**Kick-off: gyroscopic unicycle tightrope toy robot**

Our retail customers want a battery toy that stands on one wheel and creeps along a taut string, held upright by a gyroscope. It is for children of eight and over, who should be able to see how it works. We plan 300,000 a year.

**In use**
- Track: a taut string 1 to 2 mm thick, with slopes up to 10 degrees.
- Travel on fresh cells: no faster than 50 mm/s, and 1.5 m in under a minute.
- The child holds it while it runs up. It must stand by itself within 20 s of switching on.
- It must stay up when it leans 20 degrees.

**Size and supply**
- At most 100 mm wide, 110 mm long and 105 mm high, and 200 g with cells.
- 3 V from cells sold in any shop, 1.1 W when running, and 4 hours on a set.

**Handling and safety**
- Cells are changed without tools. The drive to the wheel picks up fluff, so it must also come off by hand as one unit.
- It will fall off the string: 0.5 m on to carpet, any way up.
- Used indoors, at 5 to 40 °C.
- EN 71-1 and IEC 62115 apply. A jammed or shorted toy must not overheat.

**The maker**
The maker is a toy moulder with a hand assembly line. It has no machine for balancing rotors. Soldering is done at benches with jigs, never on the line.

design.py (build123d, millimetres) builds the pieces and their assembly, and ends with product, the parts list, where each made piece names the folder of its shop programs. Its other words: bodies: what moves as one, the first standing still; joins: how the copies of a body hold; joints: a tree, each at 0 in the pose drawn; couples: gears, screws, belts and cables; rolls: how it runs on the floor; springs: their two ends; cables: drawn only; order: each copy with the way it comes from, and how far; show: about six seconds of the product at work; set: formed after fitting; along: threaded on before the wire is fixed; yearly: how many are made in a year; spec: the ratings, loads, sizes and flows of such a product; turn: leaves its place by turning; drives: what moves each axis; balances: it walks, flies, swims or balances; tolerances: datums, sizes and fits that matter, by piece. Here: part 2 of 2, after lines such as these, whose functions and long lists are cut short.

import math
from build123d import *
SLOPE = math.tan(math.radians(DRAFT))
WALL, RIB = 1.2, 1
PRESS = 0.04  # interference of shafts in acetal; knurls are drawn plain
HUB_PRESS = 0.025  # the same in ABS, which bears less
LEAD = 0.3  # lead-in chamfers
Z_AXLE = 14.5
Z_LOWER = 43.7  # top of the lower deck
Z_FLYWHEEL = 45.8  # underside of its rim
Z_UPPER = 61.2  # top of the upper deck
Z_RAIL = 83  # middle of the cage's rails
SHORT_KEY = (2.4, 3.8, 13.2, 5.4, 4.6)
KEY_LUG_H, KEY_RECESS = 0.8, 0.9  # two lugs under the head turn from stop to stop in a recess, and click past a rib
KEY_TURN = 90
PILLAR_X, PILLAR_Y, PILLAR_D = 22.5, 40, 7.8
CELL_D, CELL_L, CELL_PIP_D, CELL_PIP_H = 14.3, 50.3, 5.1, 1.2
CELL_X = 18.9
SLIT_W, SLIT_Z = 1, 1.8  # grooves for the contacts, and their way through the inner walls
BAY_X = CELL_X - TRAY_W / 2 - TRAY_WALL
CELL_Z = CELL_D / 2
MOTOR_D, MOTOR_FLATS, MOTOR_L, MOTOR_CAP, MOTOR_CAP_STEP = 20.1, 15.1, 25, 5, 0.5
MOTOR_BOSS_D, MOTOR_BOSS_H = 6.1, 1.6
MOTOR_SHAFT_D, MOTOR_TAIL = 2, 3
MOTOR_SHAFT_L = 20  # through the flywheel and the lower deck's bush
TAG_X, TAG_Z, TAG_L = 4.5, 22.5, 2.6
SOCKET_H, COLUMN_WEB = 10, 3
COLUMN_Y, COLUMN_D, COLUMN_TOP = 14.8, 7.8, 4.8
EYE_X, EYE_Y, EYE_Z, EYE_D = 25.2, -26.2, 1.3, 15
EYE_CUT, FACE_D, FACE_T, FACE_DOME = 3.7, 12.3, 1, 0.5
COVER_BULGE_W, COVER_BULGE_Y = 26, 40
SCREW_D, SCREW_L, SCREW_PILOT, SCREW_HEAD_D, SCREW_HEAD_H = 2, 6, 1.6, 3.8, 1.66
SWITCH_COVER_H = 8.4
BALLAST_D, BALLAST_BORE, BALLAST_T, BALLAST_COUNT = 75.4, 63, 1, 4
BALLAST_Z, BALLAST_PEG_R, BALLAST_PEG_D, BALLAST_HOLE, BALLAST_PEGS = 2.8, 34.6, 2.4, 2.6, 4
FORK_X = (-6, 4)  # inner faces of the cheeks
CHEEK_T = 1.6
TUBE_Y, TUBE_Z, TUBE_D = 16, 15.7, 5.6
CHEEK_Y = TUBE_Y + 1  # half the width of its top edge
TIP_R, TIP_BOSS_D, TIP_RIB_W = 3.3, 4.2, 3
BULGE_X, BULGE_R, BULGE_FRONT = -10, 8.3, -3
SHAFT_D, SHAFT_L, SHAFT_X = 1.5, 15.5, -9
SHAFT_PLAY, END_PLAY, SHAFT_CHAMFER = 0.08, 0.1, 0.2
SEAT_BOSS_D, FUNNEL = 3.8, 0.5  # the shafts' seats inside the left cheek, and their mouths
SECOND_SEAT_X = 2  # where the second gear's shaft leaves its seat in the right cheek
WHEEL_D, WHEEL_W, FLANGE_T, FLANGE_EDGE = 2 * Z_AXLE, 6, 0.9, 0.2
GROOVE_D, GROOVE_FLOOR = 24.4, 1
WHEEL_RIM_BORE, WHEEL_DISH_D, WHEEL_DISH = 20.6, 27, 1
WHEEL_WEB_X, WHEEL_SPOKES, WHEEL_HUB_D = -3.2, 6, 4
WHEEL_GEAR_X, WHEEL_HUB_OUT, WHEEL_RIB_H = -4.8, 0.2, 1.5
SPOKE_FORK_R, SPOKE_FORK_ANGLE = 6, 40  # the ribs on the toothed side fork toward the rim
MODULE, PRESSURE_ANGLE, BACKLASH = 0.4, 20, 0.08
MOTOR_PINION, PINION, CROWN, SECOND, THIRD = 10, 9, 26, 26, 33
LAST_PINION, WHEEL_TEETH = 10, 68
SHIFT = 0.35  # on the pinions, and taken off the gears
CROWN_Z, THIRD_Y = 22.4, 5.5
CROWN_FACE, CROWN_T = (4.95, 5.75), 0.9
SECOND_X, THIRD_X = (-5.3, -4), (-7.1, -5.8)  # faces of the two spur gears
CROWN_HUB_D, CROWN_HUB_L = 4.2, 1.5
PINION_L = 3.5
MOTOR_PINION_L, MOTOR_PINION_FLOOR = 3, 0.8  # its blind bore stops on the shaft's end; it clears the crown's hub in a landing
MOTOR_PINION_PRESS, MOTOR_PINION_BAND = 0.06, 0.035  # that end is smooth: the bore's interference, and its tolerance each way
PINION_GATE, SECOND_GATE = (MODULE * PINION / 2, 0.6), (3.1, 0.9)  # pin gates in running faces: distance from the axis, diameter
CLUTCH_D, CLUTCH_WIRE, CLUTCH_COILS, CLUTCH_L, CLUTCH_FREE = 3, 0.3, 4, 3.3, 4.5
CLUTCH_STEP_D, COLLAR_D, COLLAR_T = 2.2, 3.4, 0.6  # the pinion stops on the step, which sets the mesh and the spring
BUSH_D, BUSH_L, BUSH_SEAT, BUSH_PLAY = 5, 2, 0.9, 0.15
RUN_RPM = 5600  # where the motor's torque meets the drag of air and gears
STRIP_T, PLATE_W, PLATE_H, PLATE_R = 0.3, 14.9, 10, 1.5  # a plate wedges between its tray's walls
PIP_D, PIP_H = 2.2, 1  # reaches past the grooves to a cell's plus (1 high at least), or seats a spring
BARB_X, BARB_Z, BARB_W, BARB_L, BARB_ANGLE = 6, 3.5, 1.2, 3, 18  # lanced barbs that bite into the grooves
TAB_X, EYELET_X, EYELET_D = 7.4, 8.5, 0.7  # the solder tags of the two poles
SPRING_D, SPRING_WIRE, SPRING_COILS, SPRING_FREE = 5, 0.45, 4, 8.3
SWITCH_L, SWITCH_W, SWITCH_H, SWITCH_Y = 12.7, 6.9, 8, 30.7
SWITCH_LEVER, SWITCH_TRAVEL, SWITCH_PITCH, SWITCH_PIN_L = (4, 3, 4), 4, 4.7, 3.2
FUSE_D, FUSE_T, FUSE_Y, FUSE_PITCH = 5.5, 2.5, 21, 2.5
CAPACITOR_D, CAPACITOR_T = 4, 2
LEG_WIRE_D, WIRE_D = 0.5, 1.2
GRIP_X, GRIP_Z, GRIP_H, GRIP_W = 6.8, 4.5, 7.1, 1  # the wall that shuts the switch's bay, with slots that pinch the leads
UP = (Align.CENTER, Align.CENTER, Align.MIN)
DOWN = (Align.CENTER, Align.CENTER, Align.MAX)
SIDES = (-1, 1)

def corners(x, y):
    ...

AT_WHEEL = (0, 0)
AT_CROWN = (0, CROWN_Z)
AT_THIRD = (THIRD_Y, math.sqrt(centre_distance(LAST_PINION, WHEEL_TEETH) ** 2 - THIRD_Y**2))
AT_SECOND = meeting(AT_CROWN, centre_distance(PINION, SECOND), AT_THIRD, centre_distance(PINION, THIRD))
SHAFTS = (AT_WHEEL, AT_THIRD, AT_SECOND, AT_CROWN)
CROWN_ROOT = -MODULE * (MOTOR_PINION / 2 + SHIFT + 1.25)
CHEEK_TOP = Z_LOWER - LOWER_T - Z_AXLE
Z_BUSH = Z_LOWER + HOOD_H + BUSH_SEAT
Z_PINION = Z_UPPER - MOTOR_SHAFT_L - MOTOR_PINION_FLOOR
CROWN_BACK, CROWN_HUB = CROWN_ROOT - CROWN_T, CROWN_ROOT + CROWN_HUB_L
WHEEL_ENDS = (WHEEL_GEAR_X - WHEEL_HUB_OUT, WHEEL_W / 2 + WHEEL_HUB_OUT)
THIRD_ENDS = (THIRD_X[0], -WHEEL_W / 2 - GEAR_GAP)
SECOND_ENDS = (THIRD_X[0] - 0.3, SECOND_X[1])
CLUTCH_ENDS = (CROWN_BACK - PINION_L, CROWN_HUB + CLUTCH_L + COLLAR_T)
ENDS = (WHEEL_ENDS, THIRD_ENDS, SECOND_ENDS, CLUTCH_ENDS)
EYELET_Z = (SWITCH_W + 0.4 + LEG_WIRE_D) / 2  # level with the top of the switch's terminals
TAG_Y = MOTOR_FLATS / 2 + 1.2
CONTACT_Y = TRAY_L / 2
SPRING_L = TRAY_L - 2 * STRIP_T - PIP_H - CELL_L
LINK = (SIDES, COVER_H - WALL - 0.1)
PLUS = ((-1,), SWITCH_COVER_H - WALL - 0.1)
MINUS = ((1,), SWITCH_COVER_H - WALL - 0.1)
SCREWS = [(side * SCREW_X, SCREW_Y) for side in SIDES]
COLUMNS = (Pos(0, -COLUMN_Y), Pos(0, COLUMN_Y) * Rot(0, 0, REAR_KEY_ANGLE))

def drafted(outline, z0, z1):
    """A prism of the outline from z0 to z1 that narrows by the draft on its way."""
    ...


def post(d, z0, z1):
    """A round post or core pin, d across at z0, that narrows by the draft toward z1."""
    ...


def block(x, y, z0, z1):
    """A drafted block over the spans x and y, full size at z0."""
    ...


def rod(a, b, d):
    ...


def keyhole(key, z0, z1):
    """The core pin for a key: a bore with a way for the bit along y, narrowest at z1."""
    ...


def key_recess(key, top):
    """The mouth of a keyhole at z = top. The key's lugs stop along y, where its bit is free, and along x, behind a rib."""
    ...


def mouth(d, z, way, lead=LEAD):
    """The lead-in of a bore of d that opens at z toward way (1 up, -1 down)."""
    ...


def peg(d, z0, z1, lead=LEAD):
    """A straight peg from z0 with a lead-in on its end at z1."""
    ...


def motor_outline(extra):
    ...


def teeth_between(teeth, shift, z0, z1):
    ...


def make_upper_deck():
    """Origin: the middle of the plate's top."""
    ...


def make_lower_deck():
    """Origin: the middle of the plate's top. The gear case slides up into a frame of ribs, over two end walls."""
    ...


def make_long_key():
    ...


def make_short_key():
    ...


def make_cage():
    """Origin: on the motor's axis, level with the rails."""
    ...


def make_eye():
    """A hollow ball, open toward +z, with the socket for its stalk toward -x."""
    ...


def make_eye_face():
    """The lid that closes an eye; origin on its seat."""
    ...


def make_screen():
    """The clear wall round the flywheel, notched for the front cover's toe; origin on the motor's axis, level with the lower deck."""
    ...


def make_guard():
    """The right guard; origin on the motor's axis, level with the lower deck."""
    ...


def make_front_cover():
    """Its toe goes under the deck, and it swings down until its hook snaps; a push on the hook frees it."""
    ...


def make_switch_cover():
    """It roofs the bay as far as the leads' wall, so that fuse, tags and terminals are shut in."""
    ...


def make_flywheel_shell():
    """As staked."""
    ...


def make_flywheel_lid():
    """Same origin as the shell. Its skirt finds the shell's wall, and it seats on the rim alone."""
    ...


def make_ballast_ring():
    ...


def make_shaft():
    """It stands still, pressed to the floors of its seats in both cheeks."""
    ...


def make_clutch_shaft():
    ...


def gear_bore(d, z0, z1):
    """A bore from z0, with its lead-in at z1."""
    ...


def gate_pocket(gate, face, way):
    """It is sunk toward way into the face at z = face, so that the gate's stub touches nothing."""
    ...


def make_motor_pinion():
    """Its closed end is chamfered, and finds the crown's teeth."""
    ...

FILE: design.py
def make_pinion():
    with BuildPart() as pinion:
        add(teeth_between(PINION, SHIFT, 0, PINION_L))
        add([gear_bore(SHAFT_D - PRESS, 0, PINION_L), gate_pocket(PINION_GATE, 0, 1)], mode=Mode.SUBTRACT)
    return pinion.part


def crown_tooth():
    """A face-gear tooth on +x: its flanks lean more, and its tip narrows, toward the outside."""
    pitch, line = MODULE * CROWN / 2, -MODULE * MOTOR_PINION / 2
    tip = CROWN_ROOT + 2.15 * MODULE
    sections = []
    for r, angle in zip(CROWN_FACE, (12, 30)):
        half, lean = MODULE * (math.pi / 4 - SHIFT * math.tan(math.radians(PRESSURE_ANGLE))) * r / pitch - 0.04, math.tan(math.radians(angle))
        foot, land = half + (line - CROWN_ROOT) * lean * 0.8, half - (tip - line) * lean
        sections.append(Wire.make_polygon([(r, -foot, CROWN_ROOT), (r, foot, CROWN_ROOT), (r, land, tip), (r, -land, tip)]))
    return Solid.make_loft(sections, ruled=True)


def make_crown_gear():
    """Loose on its shaft. Like the spur gears it lies along z, with z = 0 in the wheel's middle plane."""
    with BuildPart() as gear:
        add(rod((0, 0, CROWN_BACK), (0, 0, CROWN_ROOT), 2 * CROWN_FACE[1] + 0.1))
        with PolarLocations(0, CROWN):
            add(crown_tooth())
        add(post(CROWN_HUB_D, CROWN_ROOT, CROWN_HUB))
        add(gear_bore(CLUTCH_STEP_D + SHAFT_PLAY, CROWN_BACK, CROWN_HUB), mode=Mode.SUBTRACT)
    return gear.part


def make_second_gear():
    with BuildPart() as gear:
        add([teeth_between(SECOND, -SHIFT, *SECOND_X), teeth_between(PINION, SHIFT, SECOND_ENDS[0], SECOND_X[0])])
        add([gear_bore(SHAFT_D + SHAFT_PLAY, *SECOND_ENDS), gate_pocket(SECOND_GATE, SECOND_X[1], -1)], mode=Mode.SUBTRACT)
    return gear.part


def make_third_gear():
    with BuildPart() as gear:
        add([teeth_between(THIRD, -SHIFT, *THIRD_X), teeth_between(LAST_PINION, SHIFT, THIRD_X[1], THIRD_ENDS[1])])
        add(gear_bore(SHAFT_D + SHAFT_PLAY, *THIRD_ENDS), mode=Mode.SUBTRACT)
    return gear.part


def make_wheel():
    r, w, bore, hub = WHEEL_D / 2, WHEEL_W / 2, WHEEL_RIM_BORE / 2, WHEEL_HUB_D / 2
    web = WHEEL_WEB_X + WALL
    with BuildPart() as wheel:
        add(teeth_between(WHEEL_TEETH, -SHIFT, WHEEL_GEAR_X, -w))
        add(post(WHEEL_RIM_BORE, WHEEL_GEAR_X, -w), mode=Mode.SUBTRACT)
        with BuildSketch(Plane.XZ):
            Polygon((0, WHEEL_ENDS[0]), (hub, WHEEL_ENDS[0]), (hub + 0.05, WHEEL_WEB_X), (bore + 0.5, WHEEL_WEB_X), (bore + 0.5, -w), (r - FLANGE_EDGE, -w), (r, FLANGE_EDGE - w), (r, FLANGE_T - w),
                    (GROOVE_D / 2, -GROOVE_FLOOR / 2), (GROOVE_D / 2, GROOVE_FLOOR / 2), (r, w - FLANGE_T), (r, w - FLANGE_EDGE), (r - FLANGE_EDGE, w), (WHEEL_DISH_D / 2, w),
                    (bore, w - WHEEL_DISH), (bore - 0.1, web), (hub + 0.1, web), (hub, WHEEL_ENDS[1]), (0, WHEEL_ENDS[1]), align=None)
        revolve(axis=Axis.Z)
        # Straight ribs in the dish, forked ones on the toothed side
        with PolarLocations(0, WHEEL_SPOKES):
            add(block((hub - 0.5, bore + 0.4), (-RIB / 2, RIB / 2), web, web + WHEEL_RIB_H))
        with BuildSketch(Plane.XY.offset(WHEEL_WEB_X)):
            with PolarLocations(SPOKE_FORK_R, WHEEL_SPOKES):
                for turn in (-SPOKE_FORK_ANGLE, SPOKE_FORK_ANGLE, 180):
                    Rectangle(SPOKE_FORK_R - 0.5, RIB, rotation=turn, align=(Align.MIN, Align.CENTER))
        extrude(amount=-WHEEL_RIB_H)
        add(gear_bore(SHAFT_D + SHAFT_PLAY, *WHEEL_ENDS), mode=Mode.SUBTRACT)
    return wheel.part


def cheek_outline():
    shoulder = (TUBE_Y, TUBE_Z - TUBE_D / 2 + 0.3)
    turn = math.atan2(shoulder[1], shoulder[0]) - math.acos(TIP_R / math.hypot(*shoulder))
    half = [(TIP_R * math.cos(turn), TIP_R * math.sin(turn)), shoulder, (CHEEK_Y, TUBE_Z), (CHEEK_Y, CHEEK_TOP - 2 * LEAD), (CHEEK_Y - 2 * LEAD, CHEEK_TOP)]
    with BuildSketch() as outline:
        Polygon(*half, *[(-y, z) for y, z in half[::-1]], align=None)
        Circle(TIP_R)
        with Locations((-TUBE_Y, TUBE_Z), (TUBE_Y, TUBE_Z)):
            Circle(TUBE_D / 2)
    return outline.sketch


def bulge_outline(less):
    """Round the gears that stand out past the left cheek."""
    r, (rear, z) = BULGE_R - less, AT_THIRD
    with BuildSketch() as outline:
        with Locations(((rear + BULGE_FRONT) / 2, z - r)):
            Rectangle(rear - BULGE_FRONT + 2 * r, CHEEK_TOP - less - z + r, align=(Align.CENTER, Align.MIN))
        fillet(vertices().group_by(Axis.Y)[0], r)
    return outline.sketch


def shaft_seat(at, face, end, lead):
    """A blind seat from face to a shaft's end: tight for the three that stand still, a bearing for the clutch shaft"""
    way = 1 if face > end else -1
    d, floor = (SHAFT_D + SHAFT_PLAY, end - way * 2 * END_PLAY) if at == AT_CROWN else (SHAFT_D - HUB_PRESS, end)
    return Pos(*at) * (rod((0, 0, face), (0, 0, floor), d) + mouth(SHAFT_D, face, way, lead))


def half_sleeve(at, away_from, z0, z1):
    """It runs along a shaft, on the side away from a neighbouring gear, and keeps the shaft's own gear in place"""
    turn = math.degrees(math.atan2(at[1] - away_from[1], at[0] - away_from[0]))
    sleeve = post(TIP_BOSS_D - (FORK_X[1] - z0) * 2 * SLOPE, z0, z1) - post(SHAFT_D + 0.5, z1, z0) - block((-TIP_BOSS_D, 0.1), (-TIP_BOSS_D, TIP_BOSS_D), z1, z0)
    return Pos(*at) * Rot(0, 0, turn) * sleeve


def make_left_cheek():
    """It closes the gear case. Origin on the axle, in the wheel's middle plane; z along the axle."""
    inner, outer = FORK_X[0], FORK_X[0] - CHEEK_T
    with BuildPart() as cheek:
        add([drafted(cheek_outline(), inner, outer), drafted(bulge_outline(0), inner, BULGE_X)])
        add([post(TIP_BOSS_D, outer, BULGE_X), block((-TIP_RIB_W / 2, TIP_RIB_W / 2), (0, AT_THIRD[1] - BULGE_R + 0.5), outer, BULGE_X)])
        extrude(Pos(0, 0, inner) * bulge_outline(1.1), BULGE_X + WALL - inner, mode=Mode.SUBTRACT)
        for at, (left, _) in zip(SHAFTS, ENDS):
            add(Pos(*at) * post(SEAT_BOSS_D, BULGE_X + WALL, left - END_PLAY))
            add(shaft_seat(at, left - END_PLAY, SHAFT_X, FUNNEL), mode=Mode.SUBTRACT)
        with Locations((-TUBE_Y, TUBE_Z), (TUBE_Y, TUBE_Z)):
            add(keyhole(SHORT_KEY, outer, inner), mode=Mode.SUBTRACT)
    return cheek.part


def make_right_cheek():
    """The gears are laid in it. Origin on the axle, in the wheel's middle plane; z along the axle."""
    inner, outer, end = FORK_X[1], FORK_X[1] + CHEEK_T, SHAFT_X + SHAFT_L
    beside_wheel = WHEEL_ENDS[1] + END_PLAY
    with BuildPart() as cheek:
        extrude(Pos(0, 0, inner) * cheek_outline(), CHEEK_T)
        # A boss through the wall for each shaft
        for at, face in zip(SHAFTS, (beside_wheel, beside_wheel, SECOND_SEAT_X, CLUTCH_ENDS[1] + END_PLAY)):
            add([Pos(*at) * peg(TIP_BOSS_D, outer, end + 1.15), Pos(*at) * post(TIP_BOSS_D, inner, face)])
            add(shaft_seat(at, face, end, LEAD / 2), mode=Mode.SUBTRACT)
        add([half_sleeve(AT_THIRD, AT_WHEEL, beside_wheel, THIRD_ENDS[1] + END_PLAY), half_sleeve(AT_SECOND, AT_CROWN, SECOND_SEAT_X, SECOND_ENDS[1] + END_PLAY)])
        with Locations((-TUBE_Y, TUBE_Z), (TUBE_Y, TUBE_Z)):
            add([keyhole(SHORT_KEY, outer - KEY_RECESS, inner), key_recess(SHORT_KEY, outer)], mode=Mode.SUBTRACT)
    return cheek.part


def contact_corners(sides, tab_top):
    """(x, y, radius) round plates that stand behind the cells on the given sides, with a strip toward the middle."""
    near, far = CELL_X - PLATE_W / 2, CELL_X + PLATE_W / 2
    plate = [(near, SLIT_Z, 0.3), (near, 0, 0.5), (far, 0, 0.5), (far, PLATE_H, PLATE_R), (near, PLATE_H, PLATE_R), (near, tab_top, 0.3)]
    tab = [(TAB_X, tab_top, 0.5), (TAB_X, 0, 0.3), (BAY_X - 0.3, 0, 0.5), (BAY_X - 0.3, SLIT_Z, 0.3)]  # straddles the tray's inner wall
    other = [(-x, y, r) for x, y, r in plate[::-1]] if len(sides) == 2 else tab
    side = max(sides)
    return [(side * x, y, r) for x, y, r in plate + other][::side]


def contact_barbs(sides):
    return [(side * CELL_X + way * BARB_X, BARB_Z) for side in sides for way in SIDES]


def contact_eyelets(sides):
    """A contact with one plate is a pole of the battery, and has a hole for the wire that is soldered to it."""
    return [(sides[0] * EYELET_X, EYELET_Z)] if len(sides) == 1 else []


def make_contact(sides, tab_top):
    points = contact_corners(sides, tab_top)
    with BuildPart() as contact:
        with BuildSketch():
            Polygon(*[p[:2] for p in points], align=None)
            for x, y, r in points:
                fillet(vertices().sort_by_distance((x, y, 0))[0], r)
            with Locations(*contact_barbs(sides)):
                Rectangle(BARB_W, BARB_L, mode=Mode.SUBTRACT)
            for at in contact_eyelets(sides):
                with Locations(at):
                    Circle(EYELET_D / 2, mode=Mode.SUBTRACT)
        extrude(amount=STRIP_T)
        with Locations(*[(x, y - BARB_L / 2, STRIP_T / 2) for x, y in contact_barbs(sides)]):
            Box(BARB_W, BARB_L, STRIP_T, rotation=(BARB_ANGLE, 0, 0), align=(Align.CENTER, Align.MIN, Align.CENTER))
        with Locations(*[(side * CELL_X, CELL_Z) for side in sides]):
            with Locations((0, 0, STRIP_T)):
                Cone(PIP_D / 2 + PIP_H, PIP_D / 2, PIP_H, align=UP)
            Cone(PIP_D / 2 + PIP_H, PIP_D / 2, PIP_H, align=UP, mode=Mode.SUBTRACT)
    return contact.part


def make_link_contact():
    return make_contact(*LINK)


def make_plus_contact():
    return make_contact(*PLUS)


def make_minus_contact():
    return make_contact(*MINUS)


def make_spring(d, wire, length):
    """The room that a coil takes as fitted"""
    with BuildPart() as spring:
        Cylinder(d / 2, length, align=UP)
        Cylinder(d / 2 - wire, length, align=UP, mode=Mode.SUBTRACT)
    return spring.part


def make_cell_spring():
    return make_spring(SPRING_D, SPRING_WIRE, SPRING_L)


def make_clutch_spring():
    return make_spring(CLUTCH_D, CLUTCH_WIRE, CLUTCH_L)


def make_cell():
    with BuildPart() as cell:
        Cylinder(CELL_D / 2, CELL_L - CELL_PIP_H, align=UP)
        chamfer(cell.edges().filter_by(GeomType.CIRCLE), 0.4)
        Cylinder(CELL_PIP_D / 2, CELL_L, align=UP)
    return cell.part


def make_motor():
    """Its front lies on z = 0, the can above it."""
    with BuildPart() as motor:
        extrude(motor_outline(0), MOTOR_L - MOTOR_CAP)
        fillet(motor.faces().sort_by(Axis.Z)[0].edges(), 0.9)
        extrude(Pos(0, 0, MOTOR_L - MOTOR_CAP) * motor_outline(-MOTOR_CAP_STEP), MOTOR_CAP)
        Cylinder(MOTOR_BOSS_D / 2, MOTOR_BOSS_H, align=DOWN)
        with Locations((0, 0, MOTOR_L)):
            Cylinder(MOTOR_BOSS_D / 2, MOTOR_BOSS_H, align=UP)
        with Locations(*[(side * TAG_X, MOTOR_FLATS / 2 - MOTOR_CAP_STEP + TAG_L / 2, TAG_Z) for side in SIDES]):
            Box(0.4, TAG_L, 2)  # terminals
        Cylinder(MOTOR_SHAFT_D / 2 + 0.02, 3 * MOTOR_L, mode=Mode.SUBTRACT)
    return motor.part


def make_motor_shaft():
    with BuildPart() as shaft:
        add(rod((0, 0, -MOTOR_SHAFT_L), (0, 0, MOTOR_L + MOTOR_TAIL), MOTOR_SHAFT_D))
        chamfer(shaft.edges().filter_by(GeomType.CIRCLE), 0.2)
    return shaft.part


def make_screw():
    with BuildPart() as screw:
        Cylinder(SCREW_HEAD_D / 2, SCREW_HEAD_H, align=UP)
        fillet(screw.edges().sort_by(Axis.Z)[-1], 0.7)
        with Locations((0, 0, SCREW_HEAD_H)):
            with PolarLocations(0, 2, angular_range=180):
                Box(SCREW_D, 0.45, 1, align=DOWN, mode=Mode.SUBTRACT)  # cross recess
        add(peg(SCREW_D, 0, -SCREW_L))
    return screw.part


def make_bush():
    with BuildPart() as bush:
        Cylinder(BUSH_D / 2, BUSH_L, align=UP)
        Cylinder(MOTOR_SHAFT_D / 2 + 0.015, BUSH_L, align=UP, mode=Mode.SUBTRACT)
        chamfer(bush.edges().filter_by(GeomType.CIRCLE), 0.15)
    return bush.part


def make_switch_body():
    with BuildPart() as body:
        Box(SWITCH_L, SWITCH_W, SWITCH_H, align=UP)
        with Locations((0, 0, SWITCH_H)):
            Box(SWITCH_LEVER[0] + SWITCH_TRAVEL + 0.2, SWITCH_LEVER[1] + 0.2, 2, mode=Mode.SUBTRACT)
        with GridLocations(SWITCH_PITCH, 0, 3, 1):
            Box(1.2, 0.4, SWITCH_PIN_L, align=DOWN)  # terminals
    return body.part


def make_switch_lever():
    with BuildPart() as lever:
        with Locations((-SWITCH_TRAVEL / 2, 0, SWITCH_H - 0.95)):
            Box(SWITCH_LEVER[0], SWITCH_LEVER[1], SWITCH_LEVER[2] + 0.95, align=UP)
    return lever.part


def make_fuse():
    """A resettable disc fuse with its legs spread: one goes through the plus contact's tag, the other lies on the switch's middle terminal."""
    with BuildPart() as fuse:
        Cylinder(FUSE_D / 2, FUSE_T)
        fillet(fuse.edges().filter_by(GeomType.CIRCLE), 0.8)
        for side in SIDES:
            root, tip = side * FUSE_PITCH / 2, side * EYELET_X / 2
            with BuildLine():
                FilletPolyline((root, 0), (root, FUSE_D / 2 + 0.5), (tip, FUSE_D / 2 + 2.5), (tip, SWITCH_Y - 1.5 - FUSE_Y), radius=1)
            with BuildSketch(Plane.XZ):
                with Locations((root, 0)):
                    Circle(LEG_WIRE_D / 2)
            sweep()
    return fuse.part


def make_capacitor():
    """A ceramic disc with its legs spread to the motor's terminals."""
    with BuildPart() as capacitor:
        Cylinder(CAPACITOR_D / 2, CAPACITOR_T)
        fillet(capacitor.edges().filter_by(GeomType.CIRCLE), 0.7)
        add(rod((0.2 - TAG_X, 0, 0), (TAG_X - 0.2, 0, 0), LEG_WIRE_D))
    return capacitor.part


def meshed(driver_at, driver_teeth, driver_angle, at, teeth):
    """The angle at which a gear at "at" lies in mesh with its driver."""
    line = math.degrees(math.atan2(at[1] - driver_at[1], at[0] - driver_at[0]))
    return line + 180 + (180 + (line - driver_angle) * driver_teeth) / teeth


CROWN_ANGLE = 90 + 180 / CROWN  # a gap faces the pinion
SECOND_ANGLE = meshed(AT_CROWN, PINION, CROWN_ANGLE, AT_SECOND, SECOND)
THIRD_ANGLE = meshed(AT_SECOND, PINION, SECOND_ANGLE, AT_THIRD, THIRD)
WHEEL_ANGLE = meshed(AT_THIRD, LAST_PINION, THIRD_ANGLE, AT_WHEEL, WHEEL_TEETH)

if __name__ == "__main__":
    fork = Pos(0, 0, Z_AXLE) * Plane.YZ.location
    upper, fly = Pos(0, 0, Z_UPPER), Pos(0, 0, Z_FLYWHEEL)
    about, flat = Rot(0, 0, 180), Rot(90, 0, 0)
    rear_wall = upper * Pos(0, CONTACT_Y, 0) * flat
    eyes = [Pos(side * EYE_X, EYE_Y, Z_RAIL + EYE_Z) * flat * Rot(0, 0, 90 - 90 * side) for side in SIDES]
    switch = upper * Pos(0, SWITCH_Y, SWITCH_W / 2) * Rot(-90, 0, 0)  # the lever stands at "off"
    long_key, short_key, shaft, guard, eye, face = make_long_key(), make_short_key(), make_shaft(), make_guard(), make_eye(), make_eye_face()
    ring, cell, spring, screw = make_ballast_ring(), make_cell(), make_cell_spring(), make_screw()
    crown = fork * Pos(*AT_CROWN) * Rot(0, 0, CROWN_ANGLE)
    assembly = Compound(children=[
        upper * make_upper_deck(),  # Upper deck-1
        Pos(0, 0, Z_LOWER) * make_lower_deck(),  # Lower deck-1
        *[upper * Pos(x, y) * long_key for x, y in corners(PILLAR_X, PILLAR_Y)],  # Corner key
        *[Pos(0, 0, Z_LOWER) * Rot(0, 0, turn) * guard for turn in (0, 180)],  # Side guard
        Pos(0, 0, Z_LOWER) * make_screen(),  # Flywheel screen-1
        Pos(0, 0, Z_RAIL) * make_cage(),  # Cage-1
        *[Pos(0, 0, Z_RAIL + COLUMN_TOP) * place * long_key for place in COLUMNS],  # Top key
        *[place * eye for place in eyes],  # Eye
        *[place * Pos(0, 0, EYE_CUT) * face for place in eyes],  # Eye face
        upper * about * make_front_cover(),  # Front cover-1
        upper * make_switch_cover(),  # Switch cover-1
        *[upper * Pos(x, y, SWITCH_COVER_H) * screw for x, y in SCREWS],  # Cover screw
        upper * make_motor(),  # Motor-1
        upper * make_motor_shaft(),  # Motor shaft-1
        switch * make_switch_body(),  # Switch-1
        switch * make_switch_lever(),  # Switch lever-1
        upper * Pos(-EYELET_X / 2, FUSE_Y, EYELET_Z) * make_fuse(),  # Fuse-1
        upper * Pos(0, TAG_Y, TAG_Z) * flat * make_capacitor(),  # Capacitor-1
        about * rear_wall * make_link_contact(),  # Link contact-1
        rear_wall * make_plus_contact(),  # Plus contact-1
        rear_wall * make_minus_contact(),  # Minus contact-1
        *[Rot(0, 0, turn) * rear_wall * Pos(CELL_X, CELL_Z, STRIP_T) * spring for turn in (180, 0)],  # Cell spring
        *[Rot(0, 0, turn) * rear_wall * Pos(CELL_X, CELL_Z, STRIP_T + SPRING_L) * cell for turn in (180, 0)],  # Cell
        fly * make_flywheel_shell(),  # Flywheel shell-1
        fly * make_flywheel_lid(),  # Flywheel lid-1
        *[fly * Pos(0, 0, BALLAST_Z + k * BALLAST_T) * ring for k in range(BALLAST_COUNT)],  # Ballast ring
        Pos(0, 0, Z_BUSH) * make_bush(),  # Bush-1
        Pos(0, 0, Z_PINION) * about * make_motor_pinion(),  # Motor pinion-1
        crown * make_crown_gear(),  # Crown gear-1
        crown * Pos(0, 0, CLUTCH_ENDS[0]) * make_pinion(),  # Pinion-1
        crown * Pos(0, 0, CROWN_HUB) * make_clutch_spring(),  # Clutch spring-1
        crown * Pos(0, 0, SHAFT_X) * make_clutch_shaft(),  # Clutch shaft-1
        fork * Pos(*AT_SECOND) * Rot(0, 0, SECOND_ANGLE) * make_second_gear(),  # Second gear-1
        fork * Pos(*AT_THIRD) * Rot(0, 0, THIRD_ANGLE) * make_third_gear(),  # Third gear-1
        fork * Rot(0, 0, WHEEL_ANGLE) * make_wheel(),  # Wheel-1
        *[fork * Pos(*at, SHAFT_X) * shaft for at in SHAFTS[:3]],  # Shaft
        fork * make_left_cheek(),  # Left cheek-1
        fork * make_right_cheek(),  # Right cheek-1
        *[fork * Pos(end * TUBE_Y, TUBE_Z, FORK_X[1] + CHEEK_T) * short_key for end in SIDES],  # Fork key
    ])

GREY, GREEN, ORANGE, RED = "#8a8d93 plastic", "#4df04a plastic", "#ff7a14 plastic", "#d81e1e plastic"


def moulded(folder, finish, material="ABS"):
    return {"folder": folder, "material": material, "finish": finish}


def copies(piece, count):
    return [f"{piece}-{k + 1}" for k in range(count)]


def back(way):
    return [-v for v in way]


def put(*names, way=None, travel=0):
    return {"put": list(names), **({"from": way, "travel": travel} if way else {})}


def group(name, *steps):
    return {"group": name, "steps": list(steps)}


def locked(key, at, axis, angle):
    """A key goes in along its way, and is turned."""
    return {**put(key, way=axis, travel=25), "turn": {"at": at, "axis": axis, "angle": angle}}


def on_deck(point, way):
    return ["frame", [point[0], point[1], Z_UPPER + point[2]], way]


def lead_to_motor(side):
    """Through its slot in the deck's rib, and up to a terminal."""
    return [on_deck((side * GRIP_X, COLUMN_Y, GRIP_Z + 1), (0, -1, 0)), on_deck((side * (GRIP_X - 0.5), TAG_Y + 1.5, SOCKET_H), (0, -0.1, 1)),
            on_deck((side * (TAG_X + 0.3), TAG_Y + 0.5, TAG_Z - 0.7), (-side * 0.2, -0.1, 1))]


X, Y, Z = [1, 0, 0], [0, 1, 0], [0, 0, 1]
MOTOR = f"small brushed DC motor 130, 3 V, 9000 rpm, 1.2 A at stall, long shaft {MOTOR_SHAFT_D} x {MOTOR_SHAFT_L}, knurled in its middle"
SWITCH = "slide switch SPDT, 12.7 x 6.9, 4 mm travel, lever 4"
product = {
    "name": "Gyroscopic unicycle tightrope toy robot",
    "yearly": 300000,

    "pieces": {
        "Upper deck": moulded("upper_deck", GREY),
        "Lower deck": moulded("lower_deck", GREY),
        "Left cheek": moulded("left_cheek", GREY),
        "Right cheek": moulded("right_cheek", GREY),
        "Corner key": moulded("long_key", ORANGE),
        "Top key": moulded("long_key", RED),
        "Fork key": moulded("short_key", ORANGE),
        "Side guard": moulded("guard", GREEN),
        "Flywheel screen": moulded("screen", "#dcecf2 plastic"),  # in a clear grade
        "Cage": moulded("cage", GREEN),
        "Eye": moulded("eye", RED),
        "Eye face": moulded("eye_face", "white plastic"),
        "Front cover": moulded("front_cover", ORANGE),
        "Switch cover": moulded("switch_cover", ORANGE),
        "Flywheel shell": {**moulded("flywheel_shell", "#3f93dc plastic"), "set": True},
        "Flywheel lid": moulded("flywheel_lid", "#7a1a1c plastic"),
        "Motor pinion": moulded("motor_pinion", "white plastic", "acetal (POM)"),
        "Pinion": moulded("pinion", "white plastic", "acetal (POM)"),
        "Crown gear": moulded("crown_gear", "white plastic", "acetal (POM)"),
        "Second gear": moulded("second_gear", "white plastic", "acetal (POM)"),
        "Third gear": moulded("third_gear", "white plastic", "acetal (POM)"),
        "Wheel": moulded("wheel", "#f7ee1e plastic", "acetal (POM)"),
        "Ballast ring": {"folder": "ballast_ring", "material": "steel DC01", "finish": "zinc steel"},
        "Shaft": {"folder": "shaft", "material": "stainless steel 304", "finish": "steel"},
        "Clutch shaft": {"folder": "clutch_shaft", "material": "stainless steel 304", "finish": "steel"},
        "Clutch spring": {"folder": "clutch_spring", "material": "stainless steel 304", "finish": "steel"},
        "Link contact": {"folder": "link_contact", "material": "brass C260", "finish": "nickel"},
        "Plus contact": {"folder": "plus_contact", "material": "brass C260", "finish": "nickel"},
        "Minus contact": {"folder": "minus_contact", "material": "brass C260", "finish": "nickel"},
        "Cell spring": {"folder": "cell_spring", "material": "spring steel", "finish": "nickel"},
        "Cover screw": {"bought": f"TAPPING {SCREW_D}x{SCREW_L}"},
        "Cell": {"bought": "CELL AA", "finish": "#e8e8e6 paint", "grams": 23},
        "Motor": {"bought": MOTOR, "material": "steel", "finish": "zinc steel", "grams": 16.2},
        "Motor shaft": {"bought": MOTOR, "material": "steel", "finish": "steel", "grams": 1.2},
        "Switch": {"bought": SWITCH, "material": "zinc steel", "finish": "zinc steel", "grams": 1.54},
        "Switch lever": {"bought": SWITCH, "material": "pom", "finish": "black plastic", "grams": 0.3},
        "Bush": {"bought": "sintered bronze bush 2 x 5 x 2", "material": "sintered bronze", "finish": "bronze", "grams": 0.22},
        "Fuse": {"bought": "resettable PTC fuse, radial, 0.5 A hold, 0.9 A trip, 16 V", "finish": "#d9a520 plastic", "grams": 0.2},
        "Capacitor": {"bought": "ceramic disc capacitor 100 nF 50 V", "finish": "#c9772a plastic", "grams": 0.1},
    },
    "bodies": {
        "frame": [],
        "flywheel": ["Motor shaft-1", "Flywheel shell-1", "Flywheel lid-1", *copies("Ballast ring", BALLAST_COUNT), "Motor pinion-1"],
        # The crown gear has no join: the clutch spring holds it by friction, and it slips when the wheel is forced
        "crown gear": ["Crown gear-1", "Pinion-1", "Clutch spring-1", "Clutch shaft-1"],
        "second gear": ["Second gear-1"],
        "third gear": ["Third gear-1"],
        "wheel": ["Wheel-1"],
        "switch": ["Switch lever-1"],
    },
    "joins": [
        ["Flywheel shell-1", "Motor shaft-1", "press"],
        ["Motor pinion-1", "Motor shaft-1", "press"],
        ["Pinion-1", "Clutch shaft-1", "press"],
        *[[ring, "Flywheel shell-1", "press"] for ring in copies("Ballast ring", BALLAST_COUNT)],  # between the crush ribs
        ["Flywheel shell-1", f"Ballast ring-{BALLAST_COUNT}", "stake"],
        ["Flywheel lid-1", "Flywheel shell-1", "glue"],
        *[[shaft, cheek, "press"] for shaft in copies("Shaft", 3) for cheek in ("Right cheek-1", "Left cheek-1")],
        *[[f"{contact} contact-1", "Upper deck-1", "press"] for contact in ("Link", "Plus", "Minus")],  # by their edges and barbs
        ["Bush-1", "Lower deck-1", "press"],
        ["Front cover-1", "Upper deck-1", "snap"],
        *[[eye, "Cage-1", "glue"] for eye in copies("Eye", 2)],
        *[[face, eye, "glue"] for face, eye in zip(copies("Eye face", 2), copies("Eye", 2))],
        *[[cell, "Upper deck-1", "snap"] for cell in copies("Cell", 2)],
        ["Cell spring-1", "Link contact-1", "solder"],
        ["Cell spring-2", "Minus contact-1", "solder"],
        ["Fuse-1", "Plus contact-1", "solder"],
        ["Fuse-1", "Switch-1", "solder"],
        ["Capacitor-1", "Motor-1", "solder"],
    ],
    "joints": [
        {"name": "flywheel", "type": "hinge", "on": "frame", "moves": "flywheel", "at": [0, 0, Z_UPPER], "axis": back(Z)},
        *[{"name": name, "type": "hinge", "on": "frame", "moves": name, "at": [0, y, Z_AXLE + z], "axis": X}
          for name, (y, z) in zip(("wheel", "third gear", "second gear", "crown gear"), SHAFTS)],
        {"name": "switch", "type": "slide", "on": "frame", "moves": "switch", "at": [0, SWITCH_Y + SWITCH_H, Z_UPPER + SWITCH_W / 2], "axis": X, "range": [0, SWITCH_TRAVEL]},
    ],
    "couples": [
        {"follows": "crown gear", "drive": "flywheel", "ratio": -MOTOR_PINION / CROWN, "between": ["Crown gear-1", "Motor pinion-1"]},
        {"follows": "second gear", "drive": "crown gear", "ratio": -PINION / SECOND, "between": ["Second gear-1", "Pinion-1"]},
        {"follows": "third gear", "drive": "second gear", "ratio": -PINION / THIRD, "between": ["Third gear-1", "Second gear-1"]},
        {"follows": "wheel", "drive": "third gear", "ratio": -LAST_PINION / WHEEL_TEETH, "between": ["Wheel-1", "Third gear-1"]},
    ],
    "springs": [{"copy": "Clutch spring-1", "from": ["crown gear", [CROWN_HUB, 0, Z_AXLE + CROWN_Z]], "to": ["crown gear", [CROWN_HUB + CLUTCH_L, 0, Z_AXLE + CROWN_Z]]}],
    "drives": [{"joint": "flywheel", "by": ["Motor-1", "Motor shaft-1"], "rated": 0.0006, "peak": 0.0018, "speed": RUN_RPM * 6}],
    "rolls": {"along": [0, -1, 0], "wheels": [["wheel", "Wheel-1"]], "driven_by": "wheel"},
    "balances": True,
    # One rail: 3 V from two AA cells in series, 0.37 A running and 0.86 A at the start or stalled.
    # Plus contact > fuse (holds 0.5 A, trips by 0.9 A) > slide switch (3 A) > red lead > motor, with 100 nF across it > black lead > minus contact.
    # The link contact joins the cells at the front. The switch is the stop; there is no brake, encoder, sensor or board.
    "cables": [
        {"d": WIRE_D, "finish": "red plastic", "through": [
            on_deck((SWITCH_PITCH, SWITCH_Y - SWITCH_PIN_L, SWITCH_W / 2), (0, -1, 0.3)), on_deck((0, FUSE_Y + 0.5, 6.1), (-1, -0.1, 0)), *lead_to_motor(-1)]},
        {"d": WIRE_D, "finish": "black plastic", "through": [on_deck((EYELET_X, CONTACT_Y - STRIP_T, EYELET_Z), (0, -1, 0)), *lead_to_motor(1)]},
    ],
    "order": [
        put("Upper deck-1"),
        # All soldering is done on the bench, in a jig; the contacts, switch and motor then go into the deck with their leads on
        group("link", put("Link contact-1"), put("Cell spring-1", way=Y, travel=8)),
        put("@link", way=Z, travel=20),
        group("minus", put("Minus contact-1"), put("Cell spring-2", way=back(Y), travel=8)),
        put("@minus", way=Z, travel=20),
        group("plus", put("Plus contact-1"), put("Fuse-1", way=back(Y), travel=10), put("Switch-1", "Switch lever-1", way=Y, travel=10)),
        put("@plus", way=Z, travel=20),
        group("motor", put("Motor-1", "Motor shaft-1"), put("Capacitor-1", way=Y, travel=8)),
        put("@motor", way=Z, travel=30),
        {"put": ["Front cover-1"], "turn": {"at": [0, -COVER_BULGE_Y, Z_UPPER], "axis": X, "angle": 25}, "path": [[0, 0.6, 0], [0, 0, 20]]},
        put("Switch cover-1", way=Z, travel=20),
        put(*copies("Cover screw", 2), way=Z, travel=15),
        group("flywheel", put("Flywheel shell-1"), *[put(ring, way=Z, travel=15) for ring in copies("Ballast ring", BALLAST_COUNT)], put("Flywheel lid-1", way=Z, travel=10)),
        put("@flywheel", way=back(Z), travel=25),  # against a shim under the deck's cup, with the shaft's tail on an anvil
        group("lower deck", put("Lower deck-1"), put("Bush-1", way=Z, travel=10), put("Flywheel screen-1", way=Z, travel=20),
              put(*copies("Side guard", 2), way=Z, travel=15)),
        put("@lower deck", way=back(Z), travel=30),
        *[locked(key, (x, y, Z_UPPER), Z, KEY_TURN) for key, (x, y) in zip(copies("Corner key", 4), corners(PILLAR_X, PILLAR_Y))],
        put("Motor pinion-1", way=back(Z), travel=20),
        # The gear case is filled and closed lying on its right cheek, and goes on and comes off as a unit
        group("clutch", put("Clutch shaft-1"), *[put(piece, way=back(X), travel=15) for piece in ("Clutch spring-1", "Crown gear-1", "Pinion-1")]),
        group("gear case", put("Right cheek-1"), put(*copies("Shaft", 3), way=back(X), travel=20),
              *[put(piece, way=back(X), travel=20) for piece in ("Wheel-1", "@clutch", "Second gear-1", "Third gear-1", "Left cheek-1")]),
        put("@gear case", way=back(Z), travel=25),
        *[locked(key, (0, end * TUBE_Y, Z_AXLE + TUBE_Z), X, KEY_TURN) for key, end in zip(copies("Fork key", 2), SIDES)],
        put(*copies("Cell", 2), way=Z, travel=20),  # cells and cover screws are reached with the cage off: two keys, by hand
        *[group(eye, put(eye), put(face, way=back(Y), travel=8)) for face, eye in zip(copies("Eye face", 2), copies("Eye", 2))],
        group("cage", put("Cage-1"), put("@Eye-1", way=back(X), travel=8), put("@Eye-2", way=X, travel=8)),
        put("@cage", way=Z, travel=35),
        locked("Top key-1", (0, -COLUMN_Y, Z_RAIL), Z, KEY_TURN),
        locked("Top key-2", (0, COLUMN_Y, Z_RAIL), Z, KEY_TURN),
    ],
    "show": [
        {"move": {"switch": SWITCH_TRAVEL}, "seconds": 0.4},
        *[{"move": {"flywheel": run * RUN_RPM * 6}, "seconds": seconds, "steady": True} for run, seconds in ((0.25, 1), (0.85, 1), (1.7, 1), (4.2, 2.5))],
        {"move": {"switch": 0}, "seconds": 0.4},
    ],
    "tolerances": {"Motor pinion": {"features": [{"at": [0, 0, (MOTOR_PINION_FLOOR + MOTOR_PINION_L) / 2], "size": [-MOTOR_PINION_BAND, MOTOR_PINION_BAND]}]}},
    "spec": {"grams": 175, "volts": 3, "watts": 1.1, "run_hours": 4},
}
